**Who it is for**
- The buyer builds linear and rotary axis modules for a large packaging-machine maker. Its supply contract is renegotiated every year, so a new motor must fit the existing machines without rework.
- It needs a compact three-phase servo motor with position feedback. Its axes carry no hanging loads, so nothing has to hold them with the power off.

**Volume and maker**
- 6,000 a year, one size.
- The maker is a mid-sized motor firm with machining, presswork, winding and assembly. Its suppliers cover castings, forgings, extrusions, mouldings, sheet metal, rubber, magnets and standard parts.

**Performance**
- 2.5 Nm at stall, 7.4 Nm peak
- 700 W at 3,000 rpm, up to 8,000 rpm
- Cogging below 2% of stall torque
- Shaft end takes 490 N radially at mid-length and 98 N axially
- 20,000 hours of bearing life at 3,000 rpm under those loads

**Must fit**
- Mounting to IEC 60072: 60 j6 register, M5 screws at 45° on a 75 mm circle. Some machines use 82 mm. M5 × 25 screws with washers go in from the motor's side.
- Smooth shaft end, 11 k6 × 23 mm, for clamp couplings
- Amplifiers on 230 or 400 V mains, with a 320 to 560 V DC bus. They read a two-pole resolver (7 V, 10 kHz) and a 24 V over-temperature contact.
- Existing cables with M23 plugs, one for power and one for signals, fitted from above

**Room and mass**
- Motors stand side by side at 80 mm pitch
- At most 170 mm behind the mounting face
- At most 90 mm from shaft axis to the top of the connectors
- At most 3 kg

**Environment**
- Air from −20 to 40 °C, mounting face up to 65 °C
- Housing IP65 with plugs fitted. The shaft exit faces the machine's dry side.
- Electrical safety to IEC 61800-5-1

## Design

### What the coupling does to the shaft

The radial load of 490 N acts 11.5 mm ahead of the mounting face. With bearing centres 11.5 and 120 mm behind that face, the front bearing carries 490 × 131.5/108.5 = 594 N and the rear one 104 N. A 50 N preload adds to the 98 N axial load, so the front bearing sees up to 148 N along the shaft.

The 11 mm shaft end is weakest where it meets the 17 mm journal. There 490 N × 11.5 mm gives 43 MPa in bending and 7.4 Nm gives 28 MPa in shear, or 65 MPa combined. The axial 98 N adds 1 MPa. As a notch in fatigue, the sharp corner counts about threefold, which makes about 200 MPa; C45 steel bears about 280 MPa in reversed bending.

### A motor that fits between four screws

The screws set the body's size. An M5 screw on the 75 mm circle needs a 4 mm hex key, which sweeps in to 35.2 mm from the axis. A flute along each corner keeps the body inside that.

| Choice | Taken | Alternative, and why it loses |
|---|---|---|
| Stator diameter | 60 mm | 65 mm with a 3.4 mm wall reaches 35.9 mm and blocks the key |
| Frame | Flange and body in one casting | A tube with a separate front flange puts another joint between front bearing and stator, and its error lands in a 0.4 mm air gap |
| Winding | 18 slots, nine full-pitch coils | Nine tooth coils have shorter ends, but their field has a strong second harmonic that heats the magnets at 8,000 rpm |
| Front bearing | 6203, 9.95 kN | 6003, about 6.4 kN, lasts roughly 6,000 hours |

Slots 5.5 mm wide serve both bolt circles. Behind them, pockets run back to 31 mm. An M5 × 25 screw is 30 mm long with its head, so with its tip in the 8.5 mm flange it needs 21.5 mm, and the pocket gives 22.5 mm.

The rear bearing's hub reaches 6 mm into the end winding, which saves that much length.

### Torque from a 72 mm stack

A 36 mm bore and 72 mm of iron need a shear of 2.5/(2π × 0.018² × 0.072) = 17 kPa in the gap, usual for a closed servo motor. I estimate 0.54 Nm/A with 114 turns a phase. Stall then takes 4.6 A and the peak about 14 A.

Power at 3,000 rpm sets the length. A 69 mm stack would give about 2.2 Nm × 314 rad/s = 690 W, which is 10 W short. At the same ampere-turns 72 mm gives 2.2 × 72/69 = 2.3 Nm, or 720 W.

At roughly 1.6 Ω a phase when warm, stall heat is 3 × 4.6² × 1.6 = 102 W. It leaves through flange and body. The wire runs at 12 A/mm², so heat limits this motor.

Eighteen slots and six poles cog every 20°. Three rows of magnets, each turned 6.7° from the last, cancel the main part of this for about 4% of torque. At 8,000 rpm each 7 g magnet pulls outward with 78 N. If the glue lets go, a 0.3 mm glass band takes it at about 11 MPa.

### Holding steel in warm aluminium

The stator has no screws. Its 60.1 mm sheets are shrunk into a 60 JS7 seat, 0.075 to 0.125 mm tight. Aluminium outgrows steel by about 0.063 mm on this diameter between 20 and 130 °C, so the loosest pair keeps about 0.01 mm. I estimate that this still holds 40 Nm against the 7.4 Nm peak.

### One fixed bearing, one that floats

The front bearing goes in from the front. Its seat can then be turned in one holding with the register and flange face. A shoulder and a circlip hold each ring.

The rear 6001 slides in a 28.02 mm seat against a wave washer. At −20 °C the seat closes on the ring by about 0.011 mm, so it still slides.

### A resolver that can be zeroed

The resolver's rotor is keyed in line with the keyway that clocks the magnet packs. An M8 × 1 nut clamps it through a spacer onto the rear bearing's inner ring. Its stator turns in a seat in the rear shield until three cleats lock it. Each cleat's heel stands 0.2 mm clear, so its toe always lands on the resolver first.

### Leads, insulation and water

Leads pass through a window above the rear bearing and lie in loops behind the bulkhead. Contacts can thus be crimped and clicked in outside the motor, with no inner plugs. Four spare contacts in the power receptacle are left for a brake.

Every end turn is wrapped in aramid tape that laps the slot liners by 2 mm. The 145 °C switch sits in its own 4 kV sleeve. Slot liners and wedges are of aramid and polyester laminate rated for 155 °C. PET film costs less but is usually rated for 130 °C, so an overload could break the winding down to the housing before the switch opens.

The shield's O-ring is squeezed from 1.5 to 1.25 mm. Flat gaskets seal the cover and receptacles. A narrow gap in the front cap and the bearing's own seals guard the shaft.

### Pieces and how they are made

| Piece | Material | Process | What it asks of the shape |
|---|---|---|---|
| Housing | A356 | Gravity die cast, turned, milled | 0.55° draft, open core from behind |
| Rear shield, cover | A380 | Die cast | Draft; seats and screw faces machined |
| Front cap | PA6 | Injection moulded | Thin walls, 1.2 to 2 mm |
| Stator and rotor sheets | M400-50A, 0.5 mm | Stamped, bonded | Flat outlines, small corner radii |
| Slot liners | Aramid and polyester laminate | Die cut, folded hot | One constant section |
| Slot wedges | Aramid and polyester laminate | Formed hot | Open U |
| Shaft | C45 | Turned, knurled, milled, ground | Reliefs at the bearing shoulders |
| Balance plates | Brass C360 | Turned | Plain rings |
| Resolver spacer | Stainless 303 | Turned | Plain ring |
| Cover gasket | NBR | Die cut | Flat |

Magnets, bearings, circlips, resolver, thermal switch, receptacles, seals, wire and screws are bought.

### Order of assembly, and service

1. Stack, line, wind and impregnate the stator, then lower the housing onto it at 180 °C.
2. Seat the front bearing and its circlip.
3. Build and balance the rotor, and add the rear bearing, spacer and key. Draw the rotor in from behind on a guide rod, because the magnets pull sideways.
4. Fit the shaft circlip and front cap, then the rear shield.
5. Fit the resolver, earth lug and receptacles. Zero the resolver with direct current in the winding, then close the cover.

With the cover off, the resolver, its clamps and the lead loops are in reach. Changing the front bearing means drawing the rotor.

### Check against the brief

| Target | Verdict |
|---|---|
| 2.5 Nm stall, 7.4 Nm peak | To be tested; 4.6 A and 14 A estimated with 114 turns a phase |
| 700 W at 3,000 rpm | To be tested hot; 2.3 Nm × 314 rad/s = 720 W estimated, which is only 3% over |
| 8,000 rpm | To be tested at 560 V; missed at 320 V, where 32 V per 1,000 rpm stops it near 7,000 rpm. The coils need fewer turns of thicker wire, their number to be worked out under load; the same torque then takes at least a seventh more current, 5.3 A at stall and 16 A at peak, and the existing amplifiers must be checked for it |
| Cogging below 2% | To be tested |
| Shaft loads | Met; about 200 MPa at the root of the shaft end, notch included, against about 280 MPa |
| 20,000 h bearing life | Met as basic life: (9,950/625)³ million turns = 22,000 h; grease life to be tested |
| Mounting, shaft end | Met: 60 j6 register, 5.5 mm slots from the 75 to the 82 mm circle, smooth 11 k6 × 23 mm end |
| M23 plugs, amplifier inputs | M23 × 1 threads, two-pole 7 V, 10 kHz resolver and 24 V contact are as asked. Whether contact order and coding match the existing cables is open; the buyer must supply their wiring plan before release |
| 80 mm pitch | Met, 70 mm wide |
| 170 mm behind the face | Met, 157 mm |
| 90 mm above the axis | Met, 77.5 mm |
| 3 kg | To be weighed; 2.4 to 2.6 kg estimated |
| −20 to 40 °C air, 65 °C face | To be tested, with stall heat |
| IP65 housing | To be tested |
| IEC 61800-5-1 | To be tested |

Weak spots I accept or must watch:
- There is no shaft seal, so liquid must not stand at the shaft exit.
- The model that follows still has the 38-turn coils, and can't be released until they are changed.
- The connector pad closes the two upper flutes from 114 mm back, so those screws need a short key.
- Without current the shaft coasts.

design.py (build123d, millimetres) builds the pieces and their assembly, and ends with product, the parts list, where each made piece names the folder of its shop programs. Its other words: bodies: what moves as one, the first standing still; joins: how the copies of a body hold; joints: a tree, each at 0 in the pose drawn; flexible: thin and springy; cables: drawn only; order: each copy with the way it comes from, and how far; show: about six seconds of the product at work; stands: false if it is held, hung or bolted down; mounted: what a wall, door or bench holds; in_place: wound, tied or threaded where it sits; carries: the load of its use; yearly: how many are made in a year; spec: the ratings, loads, sizes and flows of such a product; drives: what moves each axis; tools: tool points with their payload; tolerances: datums, sizes and fits that matter, by piece. Part 1 of 2:

FILE: design.py
"""Six-pole permanent-magnet servo motor with resolver: 70 mm flange, 2.5 Nm stall, 7.4 Nm peak, 8,000 rpm, housing IP65.

Pieces of the motor are built about the shaft: z runs back from the flange face, y is up, +x is the power side.
The receptacles and their parts are built upright, on z = 0.
"""

from math import ceil, copysign, cos, degrees, radians, sin, tan

from build123d import *


# ---- Frame: stations behind the flange face
FLANGE_T = 8.5
JOINT_Z = 114  # housing meets rear shield
SHIELD_END = 151
LENGTH = 157

# ---- Frame: outside
FLANGE_W, FLANGE_H, FLANGE_R = 68.4, 69, 5
AXIS_H = FLANGE_H / 2
SLOT_W, SLOT_CIRCLES = 5.5, (75, 82)  # M5 bolts; the inner circle is that of IEC 60072
POCKET_R, POCKET_END, POCKET_DRAFT, POCKET_RAMP = 5.3, 31, 2, 5  # room for ISO 4762 M5 x 25 on ISO 7089 washers on the inner circle
SLOT_ANGLES = (45, 135, 225, 315)
PILOT_D, PILOT_H, PILOT_LEAD = 60, 2.5, 0.8  # 60 j6 register, IEC 60072
RECESS_D, RECESS_Z, RECESS_SLOPE = 52, -1, 1
TOP_X, EAR_Y = 17.8, 31  # flat top, and where the flutes' walls end
FLUTE, FLUTE_R = 23.6, 3
LEDGE_X, FLANK_X, FLANK_Y = 30.4, 32.1, 21.7
FLANK_APEX, FLANK_R = 35.5, 35
BELLY_APEX, BELLY_R = 35, 50  # underside
CHEEK_X, CHEEK_Z = 34.5, 128
PAD_X, PAD_Y, PAD_Z, PAD_FACET_X = 29.2, 37, 126, 24.5
FLANGE_DRAFT = 1.5
BODY_DRAFT = 0.55  # the body narrows by 1 mm a side toward the joint
WAIST = (JOINT_Z - FLANGE_T) * tan(radians(BODY_DRAFT))
SHIELD_DRAFT = 1.5
CORE_DRAFT = 1.5
HOUSING_STOCK, STOCK = 1, 0.5  # left on the machined faces of the housing, and of the shield
LEAD, EDGE = 0.5, 0.3  # lead-in chamfers of seats; broken edges

# ---- Front cap: the black disc, which snaps into the mouth of the bearing seat
CAP_D = 39.9
CAP_Z, CAP_FLOOR_Z, CAP_FLOOR_D, CAP_WALL, CAP_DRAFT = -0.8, 2.2, 36, 1.2, 2
CAP_RIBS, CAP_RIB_W, CAP_RIB_H, CAP_RIB_SPAN = 8, 1.4, 0.7, (11.5, 17.5)
LIP_D, LIP_Z, LIP_BORE = 21, 1.4, 17.6
BARB_D, BARB_Z = 40.6, 0.3
SNAP_GROOVE_D, SNAP_GROOVE_Z, SNAP_GROOVE_W = 40.8, 0.25, 1.3

# ---- Stator: 18 slots, nine coils in star
SHEET_T, SHEETS = 0.5, 144
STACK_L = SHEET_T * SHEETS
STACK_Z = 35.5
STACK_END = STACK_Z + STACK_L
STATOR_D, STATOR_BORE = 60, 36
SHRINK_FIT = 0.1  # sheets blanked within 0.01, in a JS7 seat: still tight when the thermal switch opens
NOTCH_W, NOTCH_DEPTH = 2, 1.5  # clocks the sheets in the stack, and the stack on the shrinking fixture
SLOTS, TOOTH_W, SLOT_MOUTH, SLOT_FROM, SLOT_TO, TIP_R = 18, 3, 1.8, 18.9, 26.8, 0.25
SLOT_PITCH = 360 / SLOTS
SLOT_CENTRE = (SLOT_TO + TOOTH_W / 2) / (1 + sin(radians(SLOT_PITCH / 2)))  # of the round bottom
SLOT_R = SLOT_TO - SLOT_CENTRE
LINER_T, LINER_OVER = 0.2, 3
LINER_L = STACK_L + 2 * LINER_OVER
WEDGE_T, WEDGE_LAP, WEDGE_L = 0.25, 2, LINER_L - 0.5  # a cap whose legs lie inside the liner's
LINER_FROM = SLOT_FROM + WEDGE_T
COILS, COIL_SPAN, FIRST_SLOT = 9, 3 * SLOT_PITCH, 30
COIL_PITCH = 360 / COILS
TURN_FROM, TURN_H, TURN_EDGE = 5.6, 14.4, 0.9  # wrapped end turns, beyond the stack
TIERS = (18.4, 22.6, 26.8)  # radii: inside, between the two tiers, outside
HEELS, OUTER_NECK, INNER_NECK = (3, 11), (8, 17), (10, 26)  # degrees from the slot: between the tiers, and at the tier's free side
WINDING_END = STACK_END + TURN_H
WRAP_T, WRAP_LAP, WRAP_PLAY, TAPE_T = 0.2, 2, 0.02, 0.3
SWITCH_SIZE, SWITCH_EDGE, SWITCH_R, SWITCH_ANGLE = (3, 9, 2.5), 0.7, 24.2, 153
SWITCH_TURN, SWITCH_SLEEVE_T, SWITCH_SLEEVE_OVER = 146, 0.4, 4

# ---- Rotor: six poles in three staggered rows
POLES, ROWS, STAGGER = 6, 3, 6.7
ROW_L, ROW_SHEETS = STACK_L / ROWS, SHEETS // ROWS  # each pack is stacked to its length, within half a sheet
CORE_D, CORE_BORE, NIB_W, NIB_H = 28.5, 16, 2.2, 0.7
KEY_W, KEY_L, KEYWAY_DEPTH, HUB_KEYWAY_DEPTH = 3, 10, 1.8, 1.4  # DIN 6885, under the resolver
CORE_KEYWAY_DEPTH, TONGUE_W, TONGUE_H = 1.5, 2.9, 1.2  # a tongue in each sheet's bore clocks its pack
GLUE, MAGNET_T, MAGNET_ARC, MAGNET_L = 0.05, 3, 50, 23.5
MAGNET_D = CORE_D + 2 * (GLUE + MAGNET_T)
BAND_T, BAND_OVER = 0.3, 2
PLATE_T = 3

# ---- Bearings and their seats
FRONT_BEARING = (17, 24.4, 40, 12)  # 6203-2RS: bore, inner ring, outside, width; it goes in from the front
REAR_BEARING = (12, 17.1, 28, 8)  # 6001-2RS
BALL_R, BALL_RISE = 2.2, 1.5
FRONT_BEARING_Z, REAR_BEARING_Z = 5.5, 116
FRONT_BEARING_END = FRONT_BEARING_Z + FRONT_BEARING[3]
REAR_BEARING_END = REAR_BEARING_Z + REAR_BEARING[3]
FLOAT_PLAY = 0.02  # the rear seat is 28 F6, so that the outer ring slides even at -20 C
BORE_GROOVE_D, BORE_GROOVE_W, BORE_CLIP_T = 42.5, 1.85, 1.75  # DIN 472, 40 x 1.75
SHAFT_GROOVE_D, SHAFT_GROOVE_W, SHAFT_CLIP_T = 16.2, 1.1, 1  # DIN 471, 17 x 1
BORE_CLIP_Z, SHAFT_CLIP_Z = FRONT_BEARING_Z - BORE_CLIP_T, FRONT_BEARING_Z - SHAFT_CLIP_T
WAVE_D, WAVE_T, WAVE_GAP, WAVE_FREE = (21, 27), 0.3, 1.5, 2.5  # presses with 50 N
WAVE_DRAWN = 1.8
FRONT_HUB_D, FRONT_HUB_BORE, FRONT_HUB_END, FRONT_WALL_Z = 46, 34, 20, 8
FRONT_HUB_DRAFT = 4
FRONT_RIBS, FRONT_RIB_W, FRONT_RIB_Z = 6, 2.6, 15
ROOM_D, ROOM_DRAFT = 56.4, 0.7  # end-winding room, at the stator's shoulder

# ---- Shaft
SHAFT_D, SHAFT_OUT = 11, 23  # 11 k6 x 23 shaft end, IEC 60072
SHOULDER_D, NECK_D = 21.5, 15.5
JOURNAL_FIT, PRESS_FIT = 0.01, 0.04
RELIEF_W, RELIEF_DEPTH = 1.3, 0.15
TAIL_Z, TAIL_D, TAIL_PLAY, KEY_Z = 127, 10, 0.02, 130.5  # resolver seat
THREAD_D, THREAD_PITCH, THREAD_RELIEF_D, THREAD_RELIEF = 8, 1, 6.4, (142.2, 144.2)
NUT_FLATS, NUT_H = 13, 8  # ISO 10513
SPACER_BORE, SPACER_D = 12.1, 16.5  # from the rear bearing's inner ring to the resolver's hub
SHAFT_END, CENTRE_D = 153.5, 3

# ---- Rear shield inside
SPIGOT_L, SPIGOT_PLAY, SPIGOT_BORE, SPIGOT_LEAD = 4.5, 0.03, 55.4, 0.4
SEAL_CORD, SEAL_GROOVE_D, SEAL_GROOVE_W, SEAL_LEAD = 1.5, 57.5, 2, (0.4, 1)
SEAL_Z = JOINT_Z - 2.3
BULKHEAD = (126, 128.5)
SPIGOT_BORE_END = BULKHEAD[0] - 1
REAR_HUB_D, REAR_HUB_Z = 34, 115.5
WAVE_SEAT_Z = REAR_BEARING_END + WAVE_GAP
TAIL_HOLE_D = 22
CEILING_Y = 32
RIB_X, RIB_Y = 7, 29.3  # keeps the receptacles' inner screw holes blind
WINDOW_Z = 120.5  # floor of the window's core
LEAD_R, LINK_R, RESOLVER_LEAD_Z = 24.6, 19.2, 141.5  # where phase leads and links leave the winding, and its leads the resolver
RESOLVER_D, RESOLVER_BODY_D, RESOLVER_BORE, RESOLVER_L, RESOLVER_RIM = 37, 33.4, 21, 16, 5  # size 15
RESOLVER_Z = 128
RESOLVER_PLAY = 0.03
RIM_Z = RESOLVER_Z + RESOLVER_RIM
CLAMP_D, CLAMP_T, HEEL_FROM, HEEL_H = 9, 2.5, 2, 0.3
HEEL_GAP = 0.2  # more than rim, seat and heel scatter together (0.11), so that a cleat's toe always lands first
CLAMP_Z, CLAMP_FACE_D = RIM_Z - HEEL_H - HEEL_GAP, 52  # hub and bosses are faced in one chucking with the resolver's seat
BOSS_Z = CLAMP_Z + STOCK  # their tops as cast
RESOLVER_HUB_D, ROTOR_HUB_D = 41, 16
CLAMP_R, CLAMP_ANGLES, BOSS_D = 21.5, (30, 150, 270), 6.5
SHIELD_SCREWS = [(sx * 27.7, sy * 18.2) for sx in (1, -1) for sy in (1, -1)]
SHIELD_SCREW_Z, SPOT_D, SEAT_BOSS_W = 136.5, 6.3, 11.4
COVER_SCREWS = [(sx * x, y) for x, y in ((24.2, 25.6), (18.6, -26.6)) for sx in (1, -1)]
EARTH_AT, EARTH_BOSS_W, EARTH_SPOT_D, EARTH_SPOT_DEPTH = (24.2, -5), 8.4, 10, 0.8
EARTH_Z = BOSS_Z - EARTH_SPOT_DEPTH
DOWEL_AT, DOWEL_D, DOWEL_L, DOWEL_DEPTH, DOWEL_DRILL, DOWEL_PLAY = (17, 28.6), 2, 8, 5, 1.8, 0.1
M3, M3_PITCH, M3_CLEAR, M3_DRILL, M3_TAPPED, M3_DRILLED = 3, 0.5, 3.4, 2.5, 8, 9.5
M4, M4_PITCH, M4_DRILL, M4_TAPPED, M4_DRILLED = 4, 0.7, 3.3, 8, 9.5
WASHER_BORE, WASHER_D, WASHER_T = 3.2, 6, 0.5
LUG_BORE, LUG_D, LUG_T, LUG_L, LUG_BARREL = 4.3, 8, 0.8, 10, 3.4

# ---- Cover
GASKET_T, GASKET_GAP = 1, 0.8
COVER_Z = SHIELD_END + GASKET_GAP
COVER_R, COVER_DRAFT, COVER_EDGE = 4, 2, 0.6
COVER_WALL = 2.5
SINK_D, SUNK_HEAD_D = 6.9, 6.72  # ISO 10642 M3 heads in the back
TAB_L, TAB_T, TAB_H = 8, 1.8, 2.6  # locating tabs
TAB_FOOT = 1.5  # each tab's foot runs this far outward, into the rim

# ---- Receptacles: M23 x 1, on a 25 mm flange
SOCKET_X, SOCKET_Z = 14.5, 138
BASE_W, BASE_HOLES, BASE_GASKET_T, BASE_GAP = 25, 19.8, 0.6, 0.5
PAD_HOLE_D, PAD_HOLE_DEPTH = 17, 8.5
POWER_H, POWER_BASE_T, SIGNAL_H, SIGNAL_BASE_T = 40, 4.7, 25.5, 3.3
PEDESTAL_D, SCALLOP_D = (27.5, 29), 5.2  # over the corners, at the foot and at the top
M23, M23_PITCH, M23_L = 23, 1, 8
BARREL_D, BARREL_L, BARREL_BORE, NOSE_L = 21.8, 17.5, 20, 3.5
PLUG_SEAL = (21.5, 1.5)
INSERT_SINK, INSERT_T, SLEEVE_T = 11, 8, 0.5
PIN_L, PIN_TAIL = 8, 4
M25, M25_PITCH, M25_CLEAR, M25_DRILL, M25_TAPPED, M25_DRILLED = 2.5, 0.45, 2.7, 2.05, 5.5, 6.2
STANDING = (Align.CENTER, Align.CENTER, Align.MIN)


def polar(r, angle):
    return r * cos(radians(angle)), r * sin(radians(angle))


POWER_PINS = {name: polar(4.6, a) for name, a in (("U", 216), ("V", 288), ("W", 72), ("PE", 144))}
SPARE_PINS = [polar(6.5, a) for a in (-36, -12, 12, 36)]  # for a brake
SIGNAL_PINS = [*(polar(5.6, 10 + 40 * k) for k in range(9)), *(polar(2.1, 30 + 120 * k) for k in range(3))]
BASE_SCREWS = [(sx * BASE_HOLES / 2, sy * BASE_HOLES / 2) for sx in (1, -1) for sy in (1, -1)]
PAD_SCREWS = [(side * SOCKET_X + u, SOCKET_Z + v) for side in (1, -1) for u, v in BASE_SCREWS]


# ---- Outlines: corners (x, y, radius), given for the +x half from the top down
def oblong(x, y, w, h, r=0):
    return [(x + sx * w / 2, y + sy * h / 2, r) for sx, sy in ((1, 1), (-1, 1), (-1, -1), (1, -1))]


def both_sides(half):
    return [*half, *((-x, y, r) for x, y, r in reversed(half) if x)]


UPPER_FLANK = [(LEDGE_X, FLUTE, 0), (FLANK_X, FLANK_Y, 0), (FLANK_APEX, 0, FLANK_R)]
UNDERSIDE = [(FLUTE, -FLUTE, FLUTE_R), (FLUTE, -EAR_Y, 0), (0, -BELLY_APEX, BELLY_R)]
FLANK_RUN = FLANK_Y / (FLANK_APEX - FLANK_X)
CHEEK_Y, BULGE_Y = (FLANK_RUN * (FLANK_APEX - x) for x in (CHEEK_X, FLANGE_W / 2))
FLANGE = both_sides([(FLANGE_W / 2, AXIS_H, FLANGE_R), (FLANGE_W / 2, BULGE_Y, 0), (FLANK_APEX, 0, FLANK_R), (FLANGE_W / 2, -BULGE_Y, 0), (FLANGE_W / 2, -AXIS_H, FLANGE_R)])
CHEEK = [(CHEEK_X, -FLANK_Y, 0), (CHEEK_X - FLANK_X + LEDGE_X, -FLUTE, 0)]
BODY = both_sides([(TOP_X, AXIS_H, 0), (FLUTE, EAR_Y, 0), (FLUTE, FLUTE, FLUTE_R), *UPPER_FLANK, (FLANK_X, -FLANK_Y, 0), (LEDGE_X, -FLUTE, 0), *UNDERSIDE])
REAR = both_sides([(PAD_X, PAD_Y, COVER_R), (PAD_X, FLUTE, 0.6), *UPPER_FLANK, (CHEEK_X, -CHEEK_Y, 5), *CHEEK, *UNDERSIDE])
REAR = [(x, y, r or 1) if y < FLUTE else (x, y, r) for x, y, r in REAR]
CAVITY = both_sides([(RIB_X, RIB_Y, 1.2), (RIB_X + 0.8, CEILING_Y, 1.5), (21.1, CEILING_Y, 1.5), (21.1, 21.4, 3), (30.6, 21.4, 3.2), (32.4, 4, 20), (31.6, -8, 20),
                     (31.6, -21.4, 3.2), (22, -21.4, 2), (20, -23.5, 2), (15.5, -23.5, 3), (15.5, -29.4, 1.5), (0, -32.1, 45)])
WINDOW = both_sides([(7.6, 28.5, 2), (8.8, 31, 1), (20.1, 31, 1.5), (20.1, 15.6, 2), (14.5, 15.6, 3), (7.9, 21.3, 20)])  # for the winding's leads
GASKET_WINDOW = both_sides([(19.3, CEILING_Y, 2), (19.3, 20.3, 4), (28.9, 20.3, 2), (32.2, 0, 30), (31.3, -6, 5), (31.3, -20.4, 2), (13.7, -20.4, 5),
                            (13.7, -29.4, 1.5), (0, -31.8, 45)])
TABS = [(13.5, 30.5, 0), (-13.5, 30.5, 0), (0, -30, 0), (30.2, -13, 90), (-30.2, -13, 90)]  # x, y, turn


def slot_half_width(x, liner=0.0):
    """Half the width of a stator slot at x, between parallel teeth."""
    half = radians(SLOT_PITCH / 2)
    return x * tan(half) - (TOOTH_W / 2 + liner) / cos(half)


def across_slot(half):
    """Corners on one side of a slot's middle line, with those of the other side."""
    return [*half, *((x, -y, r) for x, y, r in reversed(half))]


def pear(liner, start):
    """A sketch of the round-bottomed slot from x = start outward, inside a lining of that thickness."""
    radius = SLOT_R - liner
    dx, dy = polar(radius, 90 + SLOT_PITCH / 2)
    with BuildSketch(mode=Mode.PRIVATE) as sketch:
        with BuildLine():
            bottom = ThreePointArc((SLOT_CENTRE + dx, -dy), (SLOT_CENTRE + radius, 0), (SLOT_CENTRE + dx, dy))
            Polyline(bottom @ 1, (start, slot_half_width(start, liner)), (start, -slot_half_width(start, liner)), bottom @ 0)
        make_face()
    return sketch.sketch


def outline(corners, plane=Plane.XY):
    """A sketch of a polygon whose corners (x, y) or (x, y, radius) may be rounded."""
    points = [c[:2] for c in corners]
    clockwise = sum(a[0] * b[1] - a[1] * b[0] for a, b in zip(points, points[1:] + points[:1])) < 0
    with BuildSketch(plane, mode=Mode.PRIVATE) as sketch:
        Polygon(*(points[::-1] if clockwise else points), align=None)
        for x, y, radius in (c for c in corners if len(c) > 2 and c[2]):
            fillet(sketch.vertices().sort_by_distance((x, y, 0))[0], radius)
    return sketch.sketch


def half_section(corners):
    """A sketch of (radius, z) corners, to revolve about the shaft."""
    return outline(corners, Plane.XZ)


def behind(z):
    """A sketch plane across the shaft that looks to the rear."""
    return Plane.XY.offset(z)


def before(z):
    """A sketch plane across the shaft that looks to the front; symmetric outlines lie the same on it."""
    return Plane((0, 0, z), x_dir=(-1, 0, 0), z_dir=(0, 0, -1))


def lean(depth, angle):
    return depth * tan(radians(angle))


def drafted(corners, start, end, angle):
    """A prism from z = start to z = end whose walls lean in by that angle."""
    with BuildPart(mode=Mode.PRIVATE) as prism:
        extrude(outline(corners, behind(start)), end - start)
        draft(prism.faces().filter_by(Plane.XY, reverse=True), behind(start) if end > start else before(start), angle)
    return prism.part


def blind_hole(d, depth, core, drilled):
    """A hole that runs down from z = 0, tapped or reamed to d, with its drill's 140 degree point."""
    with BuildPart(mode=Mode.PRIVATE) as hole:
        revolve(half_section([(0, 0), (d / 2, 0), (d / 2, -depth), (core / 2, -depth), (core / 2, -drilled), (0, -drilled - lean(core / 2, 20))]), Axis.Z)
    return hole.part


def tapped_m3():
    return blind_hole(M3, M3_TAPPED, M3_DRILL, M3_DRILLED)


# ---- Housing
def housing_skin(front=0.0, rear=0.0):
    """Flange and fluted body; front and rear lengthen it by the machining stock."""
    with BuildPart(mode=Mode.PRIVATE) as skin:
        add(drafted(FLANGE, FLANGE_T, -front, FLANGE_DRAFT))
        add(drafted(BODY, FLANGE_T, JOINT_Z + rear, BODY_DRAFT))
    return skin.part


def winding_room(end):
    """The cored inside of the housing up to z = end, round the bearing hub and its ribs."""
    wall = lambda z: ROOM_D / 2 + lean(z - STACK_Z, ROOM_DRAFT)
    hub_root = FRONT_HUB_D / 2 + lean(FRONT_HUB_END - FRONT_WALL_Z, FRONT_HUB_DRAFT)
    with BuildPart(mode=Mode.PRIVATE) as room:
        revolve(half_section([(0, FRONT_HUB_END), (FRONT_HUB_D / 2, FRONT_HUB_END, 1), (hub_root, FRONT_WALL_Z, 1.5), (wall(FRONT_WALL_Z), FRONT_WALL_Z, 1.5), (wall(end), end), (0, end)]), Axis.Z)
        with BuildSketch(behind(FRONT_WALL_Z)):
            with PolarLocations((FRONT_HUB_D + ROOM_D) / 4, FRONT_RIBS):
                Rectangle((ROOM_D - FRONT_HUB_D) / 2 + 2, FRONT_RIB_W + 0.8)
        extrude(amount=FRONT_RIB_Z - FRONT_WALL_Z, taper=2.5, mode=Mode.SUBTRACT)
    return room.part


def bolt_slots(width, plane):
    with BuildSketch(plane, mode=Mode.PRIVATE) as slots:
        with PolarLocations(sum(SLOT_CIRCLES) / 4, len(SLOT_ANGLES), SLOT_ANGLES[0]):
            SlotCenterToCenter((SLOT_CIRCLES[1] - SLOT_CIRCLES[0]) / 2, width)
    return slots.sketch


def bolt_pockets(height):
    """Room for the bolts' heads in the two upper flutes, open upward to y = height."""
    x, y = polar(SLOT_CIRCLES[0] / 2, SLOT_ANGLES[0])
    dx, dy = polar(POCKET_R, -POCKET_DRAFT)
    spread = dx + lean(height - y - dy, POCKET_DRAFT)
    with BuildPart(mode=Mode.PRIVATE) as pockets:
        with BuildSketch(behind(FLANGE_T)):
            with BuildLine():
                floor = ThreePointArc((x - dx, y + dy), (x, y - POCKET_R), (x + dx, y + dy))
                Polyline(floor @ 1, (x + spread, height), (x - spread, height), floor @ 0)
            make_face()
        extrude(amount=POCKET_END + POCKET_R - FLANGE_T, dir=(0, 0, 1))
        split(bisect_by=Plane((0, y - POCKET_R, POCKET_END), z_dir=(0, *polar(1, 90 + POCKET_RAMP))), keep=Keep.BOTTOM)
        mirror(about=Plane.YZ)
    return pockets.part


def make_housing():
    seat, bore = FRONT_BEARING[2] / 2, STATOR_D / 2
    groove = lambda d, z, width: [(seat, z), (d / 2, z), (d / 2, z + width), (seat, z + width)]
    with BuildPart() as housing:
        add(housing_skin())
        chamfer(housing.edges().group_by(Axis.Z)[0], EDGE)
        add(bolt_pockets(AXIS_H), mode=Mode.SUBTRACT)
        add(bolt_pockets(AXIS_H), rotation=(0, 0, 180), mode=Mode.SUBTRACT)
        # pilot ring round its shallow recess
        revolve(half_section([(0, 0), (PILOT_D / 2, 0), (PILOT_D / 2, PILOT_LEAD - PILOT_H), (PILOT_D / 2 - PILOT_LEAD, -PILOT_H), (RECESS_D / 2, -PILOT_H), (RECESS_D / 2 - RECESS_SLOPE, RECESS_Z), (0, RECESS_Z)]), Axis.Z)
        add(winding_room(STACK_Z), mode=Mode.SUBTRACT)
        # stator seat, relieved at its shoulder, with a lead-in for the O-ring
        revolve(half_section([(0, STACK_Z), (bore + RELIEF_DEPTH, STACK_Z), (bore + RELIEF_DEPTH, STACK_Z + RELIEF_W), (bore, STACK_Z + RELIEF_W), (bore, JOINT_Z - SEAL_LEAD[1]),
                              (bore + SEAL_LEAD[0], JOINT_Z), (0, JOINT_Z)]), Axis.Z, mode=Mode.SUBTRACT)
        # bearing seat, open to the front, with grooves for the cap and the circlip
        revolve(half_section([(0, RECESS_Z), (seat + EDGE, RECESS_Z), (seat, RECESS_Z + EDGE), *groove(SNAP_GROOVE_D, SNAP_GROOVE_Z, SNAP_GROOVE_W), *groove(BORE_GROOVE_D, BORE_CLIP_Z, BORE_GROOVE_W),
                              (seat, FRONT_BEARING_END), (FRONT_HUB_BORE / 2, FRONT_BEARING_END), (FRONT_HUB_BORE / 2, FRONT_HUB_END), (0, FRONT_HUB_END)]), Axis.Z, mode=Mode.SUBTRACT)
        extrude(bolt_slots(SLOT_W, Plane.XY), FLANGE_T, mode=Mode.SUBTRACT)
        # shield screws and dowel
        with Locations(behind(JOINT_Z)):
            with Locations(*SHIELD_SCREWS):
                add(tapped_m3(), mode=Mode.SUBTRACT)
            with Locations(DOWEL_AT):
                add(blind_hole(DOWEL_D, DOWEL_DEPTH, DOWEL_DRILL, DOWEL_DEPTH + 1), mode=Mode.SUBTRACT)
    return housing.part


def cap_hollow():
    """The dish in the front cap's face, less its lip and radial ribs."""
    rim, bore = CAP_D / 2 - CAP_WALL, LIP_BORE / 2
    with BuildPart(mode=Mode.PRIVATE) as hollow:
        revolve(half_section([(0, CAP_Z), (rim, CAP_Z), (CAP_FLOOR_D / 2, CAP_FLOOR_Z, 0.6), (LIP_D / 2, CAP_FLOOR_Z, 0.4), (LIP_D / 2 - 0.5, LIP_Z), (bore + lean(CAP_FLOOR_Z + CAP_WALL - LIP_Z, CAP_DRAFT), LIP_Z),
                              (bore, CAP_FLOOR_Z + CAP_WALL), (0, CAP_FLOOR_Z + CAP_WALL)]), Axis.Z)
        with BuildSketch(before(CAP_FLOOR_Z)):
            with PolarLocations(sum(CAP_RIB_SPAN) / 2, CAP_RIBS):
                SlotOverall(CAP_RIB_SPAN[1] - CAP_RIB_SPAN[0], CAP_RIB_W)
        extrude(amount=CAP_RIB_H, taper=10, mode=Mode.SUBTRACT)
    return hollow.part


def make_front_cap():
    """It stops on the bore circlip, and leaves a narrow gap round the shaft."""
    rim, back = CAP_D / 2, CAP_FLOOR_Z + CAP_WALL
    with BuildPart() as cap:
        revolve(half_section([(0, CAP_Z), (rim - EDGE, CAP_Z), (rim, CAP_Z + EDGE), (rim, BARB_Z), (BARB_D / 2, BARB_Z), (BARB_D / 2, BARB_Z + EDGE), (rim, SNAP_GROOVE_Z + SNAP_GROOVE_W),
                              (rim - lean(BORE_CLIP_Z - SNAP_GROOVE_Z - SNAP_GROOVE_W, CAP_DRAFT), BORE_CLIP_Z - EDGE), (rim - 0.4, BORE_CLIP_Z), (rim - CAP_WALL, BORE_CLIP_Z), (rim - CAP_WALL - EDGE, back, 0.4), (0, back)]), Axis.Z)
        add(cap_hollow(), mode=Mode.SUBTRACT)
    return cap.part


# ---- Rear shield
def shield_skin():
    """The rear section as cast: body, cheeks and connector pad, each rising by its ramp."""
    pad = lambda z: (PAD_X - lean(SHIELD_END - z, 1), PAD_Y + 0.4 + lean(z - PAD_Z, 1))
    foot = FLUTE - 3
    with BuildPart(mode=Mode.PRIVATE) as cheek:
        add(drafted([(CHEEK_X, -3, 0), *CHEEK, (FLUTE + FLUTE_R, -FLUTE, 0), (FLUTE + FLUTE_R, -3, 0)], SHIELD_END, JOINT_Z, SHIELD_DRAFT))
        toe, heel = Vector(WAIST + 0.2 - FLANK_X, 0, JOINT_Z), Vector(lean(SHIELD_END - CHEEK_Z, SHIELD_DRAFT) - CHEEK_X, 0, CHEEK_Z)
        split(bisect_by=Plane(toe, z_dir=(heel - toe).cross(Vector(0, -1, 0))))
        mirror(about=Plane.YZ)
    with BuildPart(mode=Mode.PRIVATE) as skin:
        add(drafted(BODY, SHIELD_END, JOINT_Z, SHIELD_DRAFT))
        add(cheek.part)
        toe = WAIST + 0.15
        x, y = pad(PAD_Z)
        loft([outline(both_sides([(TOP_X - 0.4, AXIS_H - toe, 0), (FLUTE - toe, EAR_Y - 0.7, 0), (FLUTE - toe, foot, 0)]), behind(JOINT_Z)),
              outline(both_sides([(PAD_FACET_X, y, 0), (x, y - 0.2, 0), (x, foot, 0)]), behind(PAD_Z))], ruled=True)
        loft([outline(both_sides([(PAD_FACET_X, pad(z)[1], 0), (pad(z)[0], pad(z)[1] - 0.2, 0), (pad(z)[0], foot, 0)]), behind(z)) for z in (PAD_Z, SHIELD_END)], ruled=True)
    return skin.part


def shield_front_room():
    """The cored hollow that faces the winding, round the bearing hub."""
    start, mouth = JOINT_Z - SPIGOT_L - STOCK, SPIGOT_BORE / 2 - 0.25
    wall, hub = mouth - lean(BULKHEAD[0] - start, CORE_DRAFT), REAR_HUB_D / 2 + lean(BULKHEAD[0] - REAR_HUB_Z, CORE_DRAFT)
    with BuildPart(mode=Mode.PRIVATE) as room:
        revolve(half_section([(0, start), (mouth, start), (wall, BULKHEAD[0], 0.5), (hub, BULKHEAD[0], 1), (REAR_HUB_D / 2, REAR_HUB_Z, 0.5), (0, REAR_HUB_Z)]), Axis.Z)
    return room.part


def shield_cavity():
    """The cored hollow behind the bulkhead, round the resolver hub and the screw bosses."""
    with BuildPart(mode=Mode.PRIVATE) as cavity:
        add(drafted(CAVITY, SHIELD_END, BULKHEAD[1], CORE_DRAFT))
        height = BOSS_Z - BULKHEAD[1]
        for d, places in ((RESOLVER_HUB_D, [(0, 0)]), (BOSS_D, [polar(CLAMP_R, a) for a in CLAMP_ANGLES])):
            with Locations(behind(BULKHEAD[1])), Locations(*places):
                Cone(d / 2 + lean(height, CORE_DRAFT), d / 2, height, align=STANDING, mode=Mode.SUBTRACT)
        add(drafted(oblong(*EARTH_AT, 18, EARTH_BOSS_W), BULKHEAD[1], BOSS_Z, CORE_DRAFT), mode=Mode.SUBTRACT)
        for x, y in SHIELD_SCREWS:
            add(drafted(oblong(x + copysign(2, x), y + copysign(2, y), SEAT_BOSS_W, SEAT_BOSS_W, 4), BULKHEAD[1], SHIELD_SCREW_Z + STOCK, CORE_DRAFT), mode=Mode.SUBTRACT)
        fillet(cavity.edges().group_by(Axis.Z)[0], 0.8)
        # the window through the bulkhead, which also cores out the ramp
        add(drafted(WINDOW, BULKHEAD[1] + 1, WINDOW_Z, 3))
    return cavity.part


def make_rear_shield():
    spigot, seat, nose = (STATOR_D - SPIGOT_PLAY) / 2, (REAR_BEARING[2] + FLOAT_PLAY) / 2, JOINT_Z - SPIGOT_L
    groove = (SEAL_Z - SEAL_GROOVE_W / 2, SEAL_Z + SEAL_GROOVE_W / 2)
    resolver = (RESOLVER_D + RESOLVER_PLAY) / 2
    top = Plane((0, PAD_Y, 0), x_dir=(-1, 0, 0), z_dir=(0, 1, 0))
    with BuildPart(mode=Mode.PRIVATE) as lead_hole:
        revolve(half_section([(0, 0), (PAD_HOLE_D / 2, 0), (PAD_HOLE_D / 2, -PAD_HOLE_DEPTH), (0, -PAD_HOLE_DEPTH - lean(PAD_HOLE_D / 2, 20))]), Axis.Z)
    with BuildPart() as shield:
        add(shield_skin())
        split(bisect_by=top, keep=Keep.BOTTOM)
        # spigot with its O-ring groove
        revolve(half_section([(0, nose), (spigot - SPIGOT_LEAD, nose), (spigot, nose + SPIGOT_LEAD), (spigot, groove[0]), (SEAL_GROOVE_D / 2, groove[0]), (SEAL_GROOVE_D / 2, groove[1]), (spigot, groove[1]), (spigot, JOINT_Z), (0, JOINT_Z)]), Axis.Z)
        add(shield_front_room(), mode=Mode.SUBTRACT)
        add(shield_cavity(), mode=Mode.SUBTRACT)
        # bore round the end turns, which also centres the shield for its second chucking
        with Locations((0, 0, nose)):
            add(ring(2 * TIERS[1], SPIGOT_BORE, SPIGOT_BORE_END - nose), mode=Mode.SUBTRACT)
        # seats of the floating bearing and of the resolver, and the face under the cleats
        revolve(half_section([(0, REAR_HUB_Z), (seat + LEAD, REAR_HUB_Z), (seat, REAR_HUB_Z + LEAD), (seat, WAVE_SEAT_Z), (TAIL_HOLE_D / 2, WAVE_SEAT_Z), (TAIL_HOLE_D / 2, RESOLVER_Z),
                              (resolver, RESOLVER_Z), (resolver, CLAMP_Z - LEAD), (resolver + LEAD, CLAMP_Z), (CLAMP_FACE_D / 2, CLAMP_Z), (CLAMP_FACE_D / 2, BOSS_Z), (0, BOSS_Z)]), Axis.Z, mode=Mode.SUBTRACT)
        # shield screws, dowel, resolver clamps, earth and cover screws
        with Locations(behind(SHIELD_END)):
            with Locations(*SHIELD_SCREWS):
                CounterBoreHole(M3_CLEAR / 2, SPOT_D / 2, SHIELD_END - SHIELD_SCREW_Z, SHIELD_END - JOINT_Z)
            with Locations(*COVER_SCREWS):
                add(tapped_m3(), mode=Mode.SUBTRACT)
        with Locations(behind(CLAMP_Z)):
            with Locations(*(polar(CLAMP_R, a) for a in CLAMP_ANGLES)):
                add(tapped_m3(), mode=Mode.SUBTRACT)
        with Locations((*EARTH_AT, EARTH_Z)):
            Cylinder(EARTH_SPOT_D / 2, EARTH_SPOT_DEPTH, align=STANDING, mode=Mode.SUBTRACT)
            add(blind_hole(M4, M4_TAPPED, M4_DRILL, M4_DRILLED), mode=Mode.SUBTRACT)
        with Locations((*DOWEL_AT, JOINT_Z)):
            Hole((DOWEL_D + DOWEL_PLAY) / 2, DOWEL_L - DOWEL_DEPTH + 1)
        # lead holes and blind screw holes under the receptacles
        with Locations(top):
            with GridLocations(2 * SOCKET_X, 1, 2, 1), Locations((0, SOCKET_Z)):
                add(lead_hole.part, mode=Mode.SUBTRACT)
            with Locations(*PAD_SCREWS):
                add(blind_hole(M25, M25_TAPPED, M25_DRILL, M25_DRILLED), mode=Mode.SUBTRACT)
    return shield.part


def cover_casting():
    height = LENGTH - COVER_Z
    with BuildPart(mode=Mode.PRIVATE) as cover:
        add(drafted(REAR, COVER_Z, LENGTH, COVER_DRAFT))
        chamfer(cover.edges().group_by(Axis.Z)[-1], COVER_EDGE)
        # hollow and tabs
        add(drafted(GASKET_WINDOW, COVER_Z, LENGTH - COVER_WALL, 5), mode=Mode.SUBTRACT)
        fillet(cover.edges().filter_by_position(Axis.Z, LENGTH - COVER_WALL - 0.01, LENGTH - COVER_WALL + 0.01), 0.8)
        # the tabs, then their feet, which end level with the sealing face and join them fully to the rim
        for foot, proud in ((0, TAB_H), (TAB_FOOT, 0)):
            with BuildSketch(before(LENGTH - COVER_WALL + 1)):
                for x, y, turn in TABS:
                    with Locations((x + copysign(foot / 2, x), y) if turn else (x, y + copysign(foot / 2, y))):
                        RectangleRounded(TAB_L, TAB_T + 0.6 + foot, 0.8, rotation=turn)
            extrude(amount=height - COVER_WALL + 1 + proud, taper=3)
    return cover.part


def make_cover():
    with BuildPart() as cover:
        add(cover_casting())
        # cut after painting, so that the screws' heads bear on bare metal and earth the cover
        with Locations(behind(LENGTH)), Locations(*COVER_SCREWS):
            CounterSinkHole(M3_CLEAR / 2, SINK_D / 2, LENGTH - COVER_Z, 90)
    return cover.part


def make_cover_gasket():
    with BuildPart() as gasket:
        with BuildSketch():
            add(outline(REAR))
            add(outline(GASKET_WINDOW), mode=Mode.SUBTRACT)
            with Locations(*COVER_SCREWS):
                Circle(M3_CLEAR / 2, mode=Mode.SUBTRACT)
        extrude(amount=GASKET_T)
    return gasket.part


# ---- Stator
def key_notch():
    """The notch in the sheet's rim; along +x."""
    return across_slot([(STATOR_D / 2 - NOTCH_DEPTH, NOTCH_W / 2, 0.5), (STATOR_D / 2 + LEAD, NOTCH_W / 2, TIP_R)])


def make_stator_lamination():
    with BuildSketch() as slot:
        add(pear(0, SLOT_FROM))
        with Locations((SLOT_FROM, 0)):
            Rectangle(2, SLOT_MOUTH, align=(Align.MAX, Align.CENTER))
        fillet(slot.vertices().group_by(Axis.X)[1], TIP_R)
    with BuildPart() as sheet:
        with BuildSketch():
            Circle((STATOR_D + SHRINK_FIT) / 2)
            Circle(STATOR_BORE / 2, mode=Mode.SUBTRACT)
            with PolarLocations(0, SLOTS):
                add(slot.sketch, mode=Mode.SUBTRACT)
            with PolarLocations(0, 1, -FIRST_SLOT):  # behind a tooth
                add(outline(key_notch()), mode=Mode.SUBTRACT)
        extrude(amount=SHEET_T)
    return sheet.part


def make_slot_liner():
    with BuildPart() as liner:
        with BuildSketch():
            add(pear(0, LINER_FROM))
            add(pear(LINER_T, LINER_FROM - 1), mode=Mode.SUBTRACT)
        extrude(amount=LINER_L)
    return liner.part


def slot_throat(inset):
    """A sketch of the slot from the tooth tips to the end of the wedge's legs, that far inside the wedge's outer face."""
    return outline(across_slot([(x, slot_half_width(x, LINER_T + inset), r) for x, r in ((SLOT_FROM + inset, 2 * WEDGE_T - inset), (LINER_FROM + WEDGE_LAP, 0))]))


def make_slot_wedge():
    with BuildPart() as wedge:
        with BuildSketch():
            add(slot_throat(0))
            add(slot_throat(WEDGE_T), mode=Mode.SUBTRACT)
        extrude(amount=WEDGE_L)
    return wedge.part


def winding_plan(corners, inset, z):
    """A sketch through (radius, angle) corners, anticlockwise, drawn in by inset; corners on one radius are joined by arcs."""
    unrolled = [Vector(r, TIERS[1] * radians(angle)) for r, angle in corners]
    sides = [(b - a).normalized() for a, b in zip(unrolled, unrolled[1:] + unrolled[:1])]
    moved = [p + Vector(0, 0, 1).cross(u + v) * inset / (1 + u.dot(v)) for p, u, v in zip(unrolled, sides[-1:] + sides, sides)]
    corners = [(round(p.X, 6), degrees(p.Y / TIERS[1])) for p in moved]
    with BuildSketch(behind(z), mode=Mode.PRIVATE) as plan:
        with BuildLine():
            for (r, start), (to_r, end) in zip(corners, corners[1:] + corners[:1]):
                if r == to_r:
                    ThreePointArc(polar(r, start), polar(r, (start + end) / 2), polar(r, end))
                else:
                    Line(polar(r, start), polar(to_r, end))
        make_face()
    return plan.sketch


def end_turn(wrapped):
    """A coil's rear end, bare or wrapped: out of one slot into the outer tier, across to the inner tier, and down into the other slot."""
    inner, middle, outer = TIERS
    under = 0 if wrapped else WRAP_T
    start, top = STACK_L / 2 + TURN_FROM, STACK_L / 2 + TURN_H - under
    heel = [(middle, -HEELS[0]), (outer, -HEELS[1])]
    toe = [(middle, COIL_SPAN + HEELS[0]), (inner, COIL_SPAN + HEELS[1])]
    necks = {0: [*heel, (outer, OUTER_NECK[1]), (middle, OUTER_NECK[0])],
             COIL_SPAN: [(inner, COIL_SPAN - INNER_NECK[1]), (middle, COIL_SPAN - INNER_NECK[0]), *toe]}
    arch = [*heel, *((r, angle + COIL_PITCH) for r, angle in reversed(heel)), *toe, *((r, angle - COIL_PITCH) for r, angle in reversed(toe))]
    side = pear(-WRAP_T, SLOT_FROM - WRAP_T) if wrapped else pear(LINER_T, LINER_FROM)
    with BuildPart(mode=Mode.PRIVATE) as turn:
        extrude(winding_plan(arch, WRAP_PLAY + under, start + under), top - start - under, dir=(0, 0, 1))
        fillet(turn.edges().group_by(Axis.Z)[-1], TURN_EDGE - under)
        for angle, neck in necks.items():
            foot, head = Pos(0, 0, LINER_L / 2) * Rot(0, 0, angle) * side, winding_plan(neck, WRAP_PLAY + under, start)
            loft([foot, head], ruled=True)
            if wrapped:
                extrude(foot, WRAP_LAP, dir=(0, 0, -1))
            else:
                extrude(head, under, dir=(0, 0, 1))
    return turn.part


def make_coil():
    """38 turns through two slots; the bundle keeps 29 mm2 or more all round, and nine coils interlace."""
    with BuildPart() as coil:
        with BuildSketch():
            with PolarLocations(0, 2, 0, COIL_SPAN, endpoint=True):
                add(pear(LINER_T, LINER_FROM + WEDGE_LAP))
                add(slot_throat(WEDGE_T))
        extrude(amount=LINER_L / 2)
        add(end_turn(wrapped=False))
        mirror(about=Plane.XY)
    return coil.part


def make_phase_barrier():
    """Tape round the whole of one rear end turn, lapped over both liners: two layers part the phases, and no wire faces bare metal."""
    with BuildPart() as barrier:
        add(end_turn(wrapped=True))
        add(end_turn(wrapped=False), mode=Mode.SUBTRACT)
        with BuildSketch():
            with PolarLocations(0, 2, 0, COIL_SPAN, endpoint=True):
                add(pear(0, SLOT_FROM))
        extrude(amount=LINER_L / 2, mode=Mode.SUBTRACT)
    return barrier.part


def make_front_phase_barrier():
    with BuildPart() as barrier:
        add(make_phase_barrier())
        mirror(about=Plane.XY, mode=Mode.REPLACE)
    return barrier.part


def ring(bore, outside, length):
    with BuildPart() as part:
        with BuildSketch():
            Circle(outside / 2)
            Circle(bore / 2, mode=Mode.SUBTRACT)
        extrude(amount=length)
    return part.part


def make_end_turn_tape():
    bore = 2 * (TIERS[2] - WRAP_PLAY)
    return ring(bore, bore + 2 * TAPE_T, TURN_H - TURN_FROM)


def make_thermal_switch():
    with BuildPart() as switch:
        Box(*SWITCH_SIZE, align=STANDING)
        fillet(switch.edges().filter_by(Axis.Y), SWITCH_EDGE)
    return switch.part


def make_switch_sleeve():
    """A cap shrunk over the switch and the roots of its leads; open toward -y."""
    width, length, height = SWITCH_SIZE
    with BuildPart() as sleeve:
        with BuildSketch(Plane.XZ.offset(-length / 2 - SWITCH_SLEEVE_T)), Locations((0, height / 2)):
            RectangleRounded(width + 2 * SWITCH_SLEEVE_T, height + 2 * SWITCH_SLEEVE_T, SWITCH_EDGE + SWITCH_SLEEVE_T)
        extrude(amount=SWITCH_SLEEVE_T + length + SWITCH_SLEEVE_OVER)
        with BuildSketch(Plane.XZ.offset(-length / 2)), Locations((0, height / 2)):
            RectangleRounded(width, height, SWITCH_EDGE)
        extrude(amount=length + SWITCH_SLEEVE_OVER, mode=Mode.SUBTRACT)
    return sleeve.part


# ---- Rotor
def shaft_seats():
    """The fitted diameters: (diameter, from, to). The core's is knurled straight, the others are ground."""
    return {"end": (SHAFT_D + JOURNAL_FIT, -SHAFT_OUT, 0),
            "front": (FRONT_BEARING[0] + JOURNAL_FIT, 0, FRONT_BEARING_END),
            "core": (CORE_BORE + PRESS_FIT, STACK_Z - PLATE_T, STACK_END + PLATE_T + LEAD),
            "rear": (REAR_BEARING[0] + JOURNAL_FIT, REAR_BEARING_Z, TAIL_Z),
            "tail": (TAIL_D - TAIL_PLAY, TAIL_Z, THREAD_RELIEF[0])}


def shaft_profile(stock=0.0):
    """(radius, z) from the drive end to the tail, without the grooves; stock lies on the ground diameters."""
    seats = {name: (d / 2 + (0 if name == "core" else stock), a, b) for name, (d, a, b) in shaft_seats().items()}
    rising = lambda r, a, b, lead: [(r - lead, a), (r, a + lead), (r, b)]
    falling = lambda r, a, b, lead: [(r, a), (r, b - lead), (r - lead, b)]
    return [*rising(*seats["end"], 0.3), *rising(*seats["front"], 0.3),
            (SHOULDER_D / 2, FRONT_BEARING_END), (SHOULDER_D / 2, seats["core"][1]),
            seats["core"][:2], (seats["core"][0], seats["core"][2] - LEAD), (NECK_D / 2, seats["core"][2]), (NECK_D / 2, REAR_BEARING_Z),
            *falling(*seats["rear"], 0.3), *falling(*seats["tail"], 0.3), *falling(THREAD_D / 2, THREAD_RELIEF[0], SHAFT_END, 0.7)]


def shaft_grooves():
    """Reliefs at the shoulders, circlip groove and thread relief: (diameter, from, to)."""
    seats = shaft_seats()
    root = lambda name: round(seats[name][0] - 2 * RELIEF_DEPTH, 1)
    return {"front": (root("front"), FRONT_BEARING_END - RELIEF_W, FRONT_BEARING_END),
            **{name: (root(name), seats[name][1], seats[name][1] + RELIEF_W) for name in ("core", "rear", "tail")},
            "circlip": (SHAFT_GROOVE_D, SHAFT_CLIP_Z, SHAFT_CLIP_Z + SHAFT_GROOVE_W), "thread": (THREAD_RELIEF_D, *THREAD_RELIEF)}


def shaft_keyways():
    """Both on +x, so that magnets and resolver stand alike in every motor: (floor, from, to). The core's runs out through the neck."""
    return {"core": (CORE_BORE / 2 - CORE_KEYWAY_DEPTH, STACK_Z - KEY_W / 2, REAR_BEARING_Z + KEY_W / 2 + LEAD),
            "tail": (TAIL_D / 2 - KEYWAY_DEPTH, KEY_Z, KEY_Z + KEY_L)}


def make_shaft():
    with BuildPart() as shaft:
        revolve(half_section([(0, -SHAFT_OUT), *shaft_profile(), (CENTRE_D / 2, SHAFT_END), (0, SHAFT_END - lean(CENTRE_D / 2, 60))]), Axis.Z)
        for d, start, end in shaft_grooves().values():
            revolve(half_section([(d / 2, start), (d / 2 + 1, start), (d / 2 + 1, end), (d / 2, end)]), Axis.Z, mode=Mode.SUBTRACT)
        for floor, start, end in shaft_keyways().values():
            with BuildSketch(Plane.YZ.offset(floor)), Locations((0, (start + end) / 2)):
                SlotOverall(end - start, KEY_W, rotation=90)
            extrude(amount=KEY_W, mode=Mode.SUBTRACT)
    return shaft.part


def nib_corners():
    """One of the rotor sheet's nibs, which lie between the magnets; along +x."""
    return [(CORE_D / 2 - 1, -NIB_W / 2, 0), (CORE_D / 2 + NIB_H, -NIB_W / 2, 0.3), (CORE_D / 2 + NIB_H, NIB_W / 2, 0.3), (CORE_D / 2 - 1, NIB_W / 2, 0)]


def tongue_corners():
    """The tongue in the rotor sheet's bore; along +x."""
    return across_slot([(CORE_BORE / 2 - TONGUE_H, TONGUE_W / 2, 0.3), (CORE_BORE / 2 + 1, TONGUE_W / 2, 0)])


def rotor_sheet(stagger):
    with BuildPart() as sheet:
        with BuildSketch():
            Circle(CORE_D / 2)
            with PolarLocations(0, POLES, stagger):
                add(outline(nib_corners()))
            Circle(CORE_BORE / 2, mode=Mode.SUBTRACT)
            add(outline(tongue_corners()))
        extrude(amount=SHEET_T)
    return sheet.part


def make_rotor_lamination():
    """For the middle pack."""
    return rotor_sheet(0)


def make_staggered_lamination():
    """For the rear pack and, turned over, for the front one."""
    return rotor_sheet(STAGGER)


def make_magnet():
    with BuildPart() as magnet:
        inner = CORE_D / 2 + GLUE
        revolve(half_section([(inner, 0), (inner + MAGNET_T, 0), (inner + MAGNET_T, MAGNET_L), (inner, MAGNET_L)]), Axis.Z, MAGNET_ARC)
    return magnet.part


def make_rotor_band():
    return ring(MAGNET_D, MAGNET_D + 2 * BAND_T, STACK_L + 2 * BAND_OVER)


def bush(bore, outside, length):
    """A turned ring with lead-ins at z = 0."""
    with BuildPart() as part:
        add(ring(bore, outside, length))
        chamfer(part.edges().filter_by(GeomType.CIRCLE).group_by(Axis.Z)[0], EDGE)
    return part.part


def make_balance_plate():
    return bush(CORE_BORE, MAGNET_D, PLATE_T)


def make_resolver_spacer():
    return bush(SPACER_BORE, SPACER_D, RESOLVER_Z - REAR_BEARING_END)


# ---- Bought parts
def inner_ring(bore, shoulder, outside, width):
    with BuildPart() as part:
        add(ring(bore, shoulder, width))
        chamfer(part.edges().filter_by(GeomType.CIRCLE).group_by(SortBy.RADIUS)[0], EDGE)
        with Locations((0, 0, width / 2)):  # raceway
            Torus(shoulder / 2 + BALL_RISE, BALL_R + 0.02, mode=Mode.SUBTRACT)
    return part.part


def outer_ring(bore, shoulder, outside, width):
    with BuildPart() as part:
        add(ring(shoulder + 0.6, outside, width))
        chamfer(part.edges().filter_by(GeomType.CIRCLE).group_by(SortBy.RADIUS)[-1], EDGE)
        with Locations((0, 0, width / 2)):  # the row of balls
            Torus(shoulder / 2 + BALL_RISE, BALL_R)
    return part.part


def make_front_inner_ring():
    return inner_ring(*FRONT_BEARING)


def make_front_outer_ring():
    return outer_ring(*FRONT_BEARING)


def make_rear_inner_ring():
    return inner_ring(*REAR_BEARING)


def make_rear_outer_ring():
    return outer_ring(*REAR_BEARING)


def circlip(seat, other, lugs, lug_d, gap, thickness):
    """A ring, open at the top, that sits on diameter seat; its lugs have plier holes."""
    eyes = [(side * (gap + lug_d) / 2, lugs) for side in (1, -1)]
    with BuildPart() as clip:
        with BuildSketch():
            Circle(max(seat, other) / 2)
            with Locations(*eyes):
                Circle(lug_d / 2)
            Circle(min(seat, other) / 2, mode=Mode.SUBTRACT)
            with Locations(*eyes):
                if seat > other:  # a bore's clip has its lugs inside
                    Circle(lug_d / 2)
                Circle(lug_d / 4, mode=Mode.SUBTRACT)
            Rectangle(gap + 0.2, seat, align=(Align.CENTER, Align.MIN), mode=Mode.SUBTRACT)
        extrude(amount=thickness)
    return clip.part


def make_bore_circlip():
    return circlip(BORE_GROOVE_D, 34.7, 16.2, 4.8, 7, BORE_CLIP_T)


def make_shaft_circlip():
    return circlip(SHAFT_GROOVE_D, 20.8, 10, 3.4, 1.4, SHAFT_CLIP_T)


def make_wave_washer():
    """Three waves."""
    rise = WAVE_DRAWN - WAVE_T
    with BuildPart() as washer:
        sections = []
        for step in range(7):
            z = rise * (1 - cos(radians(30 * step))) / 2
            sections.append(outline([(WAVE_D[0] / 2, z), (WAVE_D[1] / 2, z), (WAVE_D[1] / 2, z + WAVE_T), (WAVE_D[0] / 2, z + WAVE_T)], Plane.XZ).rotate(Axis.Z, 10 * step))
        loft(sections)
        mirror(about=Plane.XZ)
        wave = washer.part
        with PolarLocations(0, 2, 120, 240):
            add(wave)
    return washer.part


def o_ring(bore, cord):
    with BuildPart() as part:
        Torus((bore + cord) / 2, cord / 2)
    return part.part


def make_shield_o_ring():
    return o_ring(SEAL_GROOVE_D, SEAL_CORD)


def make_plug_o_ring():
    return o_ring(*PLUG_SEAL)

def make_resolver_stator():
    with BuildPart() as stator:
        bore, rim, body = RESOLVER_BORE / 2, RESOLVER_D / 2, RESOLVER_BODY_D / 2
        revolve(half_section([(bore, 0), (rim - 0.4, 0), (rim, 0.4), (rim, RESOLVER_RIM), (body, RESOLVER_RIM), (body, RESOLVER_L - 0.4), (body - 0.4, RESOLVER_L), (body - 1.5, RESOLVER_L),
                              (body - 1.5, RESOLVER_L - 1), (bore, RESOLVER_L - 1)]), Axis.Z)
    return stator.part


def make_resolver_rotor():
    with BuildPart() as rotor:
        bore, iron, hub = TAIL_D / 2, RESOLVER_BORE / 2 - 0.3, ROTOR_HUB_D / 2
        revolve(half_section([(bore + 0.3, 0), (hub, 0), (hub, 1), (iron, 1), (iron, 6), (iron - 1, 6), (iron - 1, 9), (iron, 9), (iron, RESOLVER_L - 1), (hub, RESOLVER_L - 1), (hub, RESOLVER_L),
                              (bore, RESOLVER_L), (bore, 0.3)]), Axis.Z)
        Box(bore + HUB_KEYWAY_DEPTH, KEY_W, RESOLVER_L, align=(Align.MIN, Align.CENTER, Align.MIN), mode=Mode.SUBTRACT)
    return rotor.part


def make_resolver_key():
    with BuildPart() as key:
        with BuildSketch(Plane.YZ), Locations((0, KEY_L / 2)):
            SlotOverall(KEY_L, KEY_W, rotation=90)
        extrude(amount=KEY_W)
    return key.part


def make_resolver_nut():
    """An all-metal lock nut with its pinched crown."""
    flat, corner = NUT_FLATS / 2, 0.6 * NUT_FLATS
    with BuildPart() as nut:
        with BuildSketch():
            RegularPolygon(flat, 6, major_radius=False)
        extrude(amount=NUT_H)
        revolve(half_section([(THREAD_D / 2, 0), (flat - 0.2, 0), (corner, 0.8), (corner, NUT_H - 3), (flat - 1.2, NUT_H), (THREAD_D / 2, NUT_H)]), Axis.Z, mode=Mode.INTERSECT)
    return nut.part


def screw(d, length, head, key, socket):
    """head: its half section from the shank up; key: across the socket's flats; socket: (top, depth)."""
    with BuildPart() as part:
        revolve(half_section([(0, -length), (0.38 * d, -length), (d / 2, 0.12 * d - length), *head, (0, head[-1][1])]), Axis.Z)
        with BuildSketch(behind(socket[0])):
            RegularPolygon(key / 2, 6, major_radius=False)
        extrude(amount=-socket[1], mode=Mode.SUBTRACT)
    return part.part


def cap_screw_m3(length):
    return screw(M3, length, [(1.5, 0), (2.75, 0), (2.75, 2.7), (2.5, 3)], 2.5, (3, 1.65))


def low_screw_m25(length):
    return screw(M25, length, [(1.25, 0), (2.25, 0), (2.25, 1.85, 0.95)], 2, (1.85, 1.1))


def make_shield_screw():
    return cap_screw_m3(30)


def make_clamp_screw():
    return cap_screw_m3(8)


def make_earth_screw():
    return screw(M4, 8, [(2, 0), (3.5, 0), (3.5, 3.6), (3.15, 4)], 3, (4, 2.2))


def make_cover_screw():
    return screw(M3, 12, [(M3 / 2, (M3 - SUNK_HEAD_D) / 2), (SUNK_HEAD_D / 2, 0)], 2, (0, 1.3))


def make_power_screw():
    return low_screw_m25(10)


def make_signal_screw():
    return low_screw_m25(8)


def make_shield_washer():
    return ring(WASHER_BORE, WASHER_D, WASHER_T)


def make_resolver_clamp():
    """A cleat: the screw draws its toe onto the resolver's rim; its heel (+x) stands just clear of the boss, and only keeps it from tipping."""
    with BuildPart() as clamp:
        with Locations((0, 0, -HEEL_H)):
            add(ring(WASHER_BORE, CLAMP_D, CLAMP_T + HEEL_H))
        with Locations((HEEL_FROM, 0, 0)):
            Box(CLAMP_D, 2 * CLAMP_D, CLAMP_T, align=(Align.MAX, Align.CENTER, Align.MAX), mode=Mode.SUBTRACT)
    return clamp.part


def make_earth_washer():
    return ring(LUG_BORE, LUG_D, WASHER_T)


def make_earth_lug():
    with BuildPart() as lug:
        with BuildSketch():
            Circle(LUG_D / 2)
            Rectangle(3, 6, align=(Align.CENTER, Align.MIN))
            Circle(LUG_BORE / 2, mode=Mode.SUBTRACT)
        extrude(amount=LUG_T)
        with BuildSketch(Plane.XZ.offset(-LUG_L)):
            with Locations((0, LUG_BARREL / 2 + 0.1)):
                Circle(LUG_BARREL / 2)
        extrude(amount=4.5)
    return lug.part


def make_dowel():
    with BuildPart() as dowel:
        Cylinder(DOWEL_D / 2, DOWEL_L, align=STANDING)
        chamfer(dowel.edges().filter_by(GeomType.CIRCLE), 0.2)
    return dowel.part


def receptacle(height, base_t, pedestal_d):
    """Square flange, fluted pedestal, and the barrel with its O-ring groove and M23 x 1 thread."""
    foot, barrel = height - BARREL_L, BARREL_D / 2
    start = height - NOSE_L - M23_L
    tooth = ((barrel + 0.1, 0), (M23 / 2, 0.4), (M23 / 2, 0.6))
    crests = [(r, start + k + z) for k in range(0, M23_L, M23_PITCH) for r, z in tooth]
    with BuildPart() as shell:
        revolve(half_section([(0, base_t), (pedestal_d[0] / 2, base_t), (pedestal_d[1] / 2, foot), (0, foot)]), Axis.Z)
        with BuildSketch():
            Rectangle(BASE_W, BASE_W)
            with Locations(*BASE_SCREWS):
                Circle(SCALLOP_D / 2, mode=Mode.SUBTRACT)
        extrude(amount=foot, mode=Mode.INTERSECT)
        with BuildSketch():
            RectangleRounded(BASE_W, BASE_W, 1)
        extrude(amount=base_t)
        revolve(half_section([(0, foot), (PLUG_SEAL[0] / 2, foot), (PLUG_SEAL[0] / 2, foot + PLUG_SEAL[1]), (barrel, foot + PLUG_SEAL[1]), (barrel, start), *crests,
                              (barrel, start + M23_L), (barrel, height - 0.2), (barrel - 0.2, height), (0, height)]), Axis.Z)
        with Locations((0, 0, height)):
            CounterBoreHole(PAD_HOLE_D / 2, BARREL_BORE / 2, INSERT_SINK + INSERT_T)
        with Locations(behind(base_t)), Locations(*BASE_SCREWS):
            Hole(M25_CLEAR / 2, base_t)
    return shell.part


def make_power_receptacle():
    return receptacle(POWER_H, POWER_BASE_T, PEDESTAL_D)


def make_signal_receptacle():
    return receptacle(SIGNAL_H, SIGNAL_BASE_T, (M23 + 0.4, M23 + 0.4))


def insert(pins):
    """The insulator that lines the barrel, with its coding key; pins: (place, diameter)."""
    with BuildPart() as part:
        Cylinder(BARREL_BORE / 2, INSERT_T + INSERT_SINK, align=STANDING)
        with BuildSketch(behind(INSERT_T)):
            Circle(BARREL_BORE / 2 - SLEEVE_T)
            with Locations((0, -BARREL_BORE / 2)):
                Rectangle(2, 3.4, mode=Mode.SUBTRACT)
        extrude(amount=INSERT_SINK, mode=Mode.SUBTRACT)
        for place, d in pins:
            with Locations(place):
                Hole((d + 1) / 2)
    return part.part


def make_power_insert():
    return insert([*((p, 2) for p in POWER_PINS.values()), *((p, 1) for p in SPARE_PINS)])


def make_signal_insert():
    return insert([(p, 1) for p in SIGNAL_PINS])


def pin(d):
    """A crimp contact; its barrel passes through the insert."""
    with BuildPart() as part:
        revolve(half_section([(0, -PIN_TAIL), ((d + 1) / 2, -PIN_TAIL), ((d + 1) / 2, INSERT_T), (d / 2, INSERT_T), (d / 2, INSERT_T + PIN_L - d / 2), (d / 4, INSERT_T + PIN_L), (0, INSERT_T + PIN_L)]), Axis.Z)
    return part.part


def make_power_pin():
    return pin(2)


def make_spare_pin():
    return pin(1)


def make_signal_pin():
    return pin(1)


def make_receptacle_gasket():
    with BuildPart() as gasket:
        with BuildSketch():
            RectangleRounded(BASE_W, BASE_W, 1)
            Circle(PAD_HOLE_D / 2, mode=Mode.SUBTRACT)
            with Locations(*BASE_SCREWS):
                Circle(M25_CLEAR / 2, mode=Mode.SUBTRACT)
        extrude(amount=BASE_GASKET_T)
    return gasket.part


# ---- Places
MOTOR = Location(Plane((0, 0, AXIS_H), x_dir=(-1, 0, 0), z_dir=(0, 1, 0)))
POWER_AT = Pos(-SOCKET_X, SOCKET_Z, AXIS_H + PAD_Y + BASE_GAP)
SIGNAL_AT = Pos(SOCKET_X, SOCKET_Z, AXIS_H + PAD_Y + BASE_GAP)
POWER_INSERT_Z, SIGNAL_INSERT_Z = (h - INSERT_SINK - INSERT_T for h in (POWER_H, SIGNAL_H))
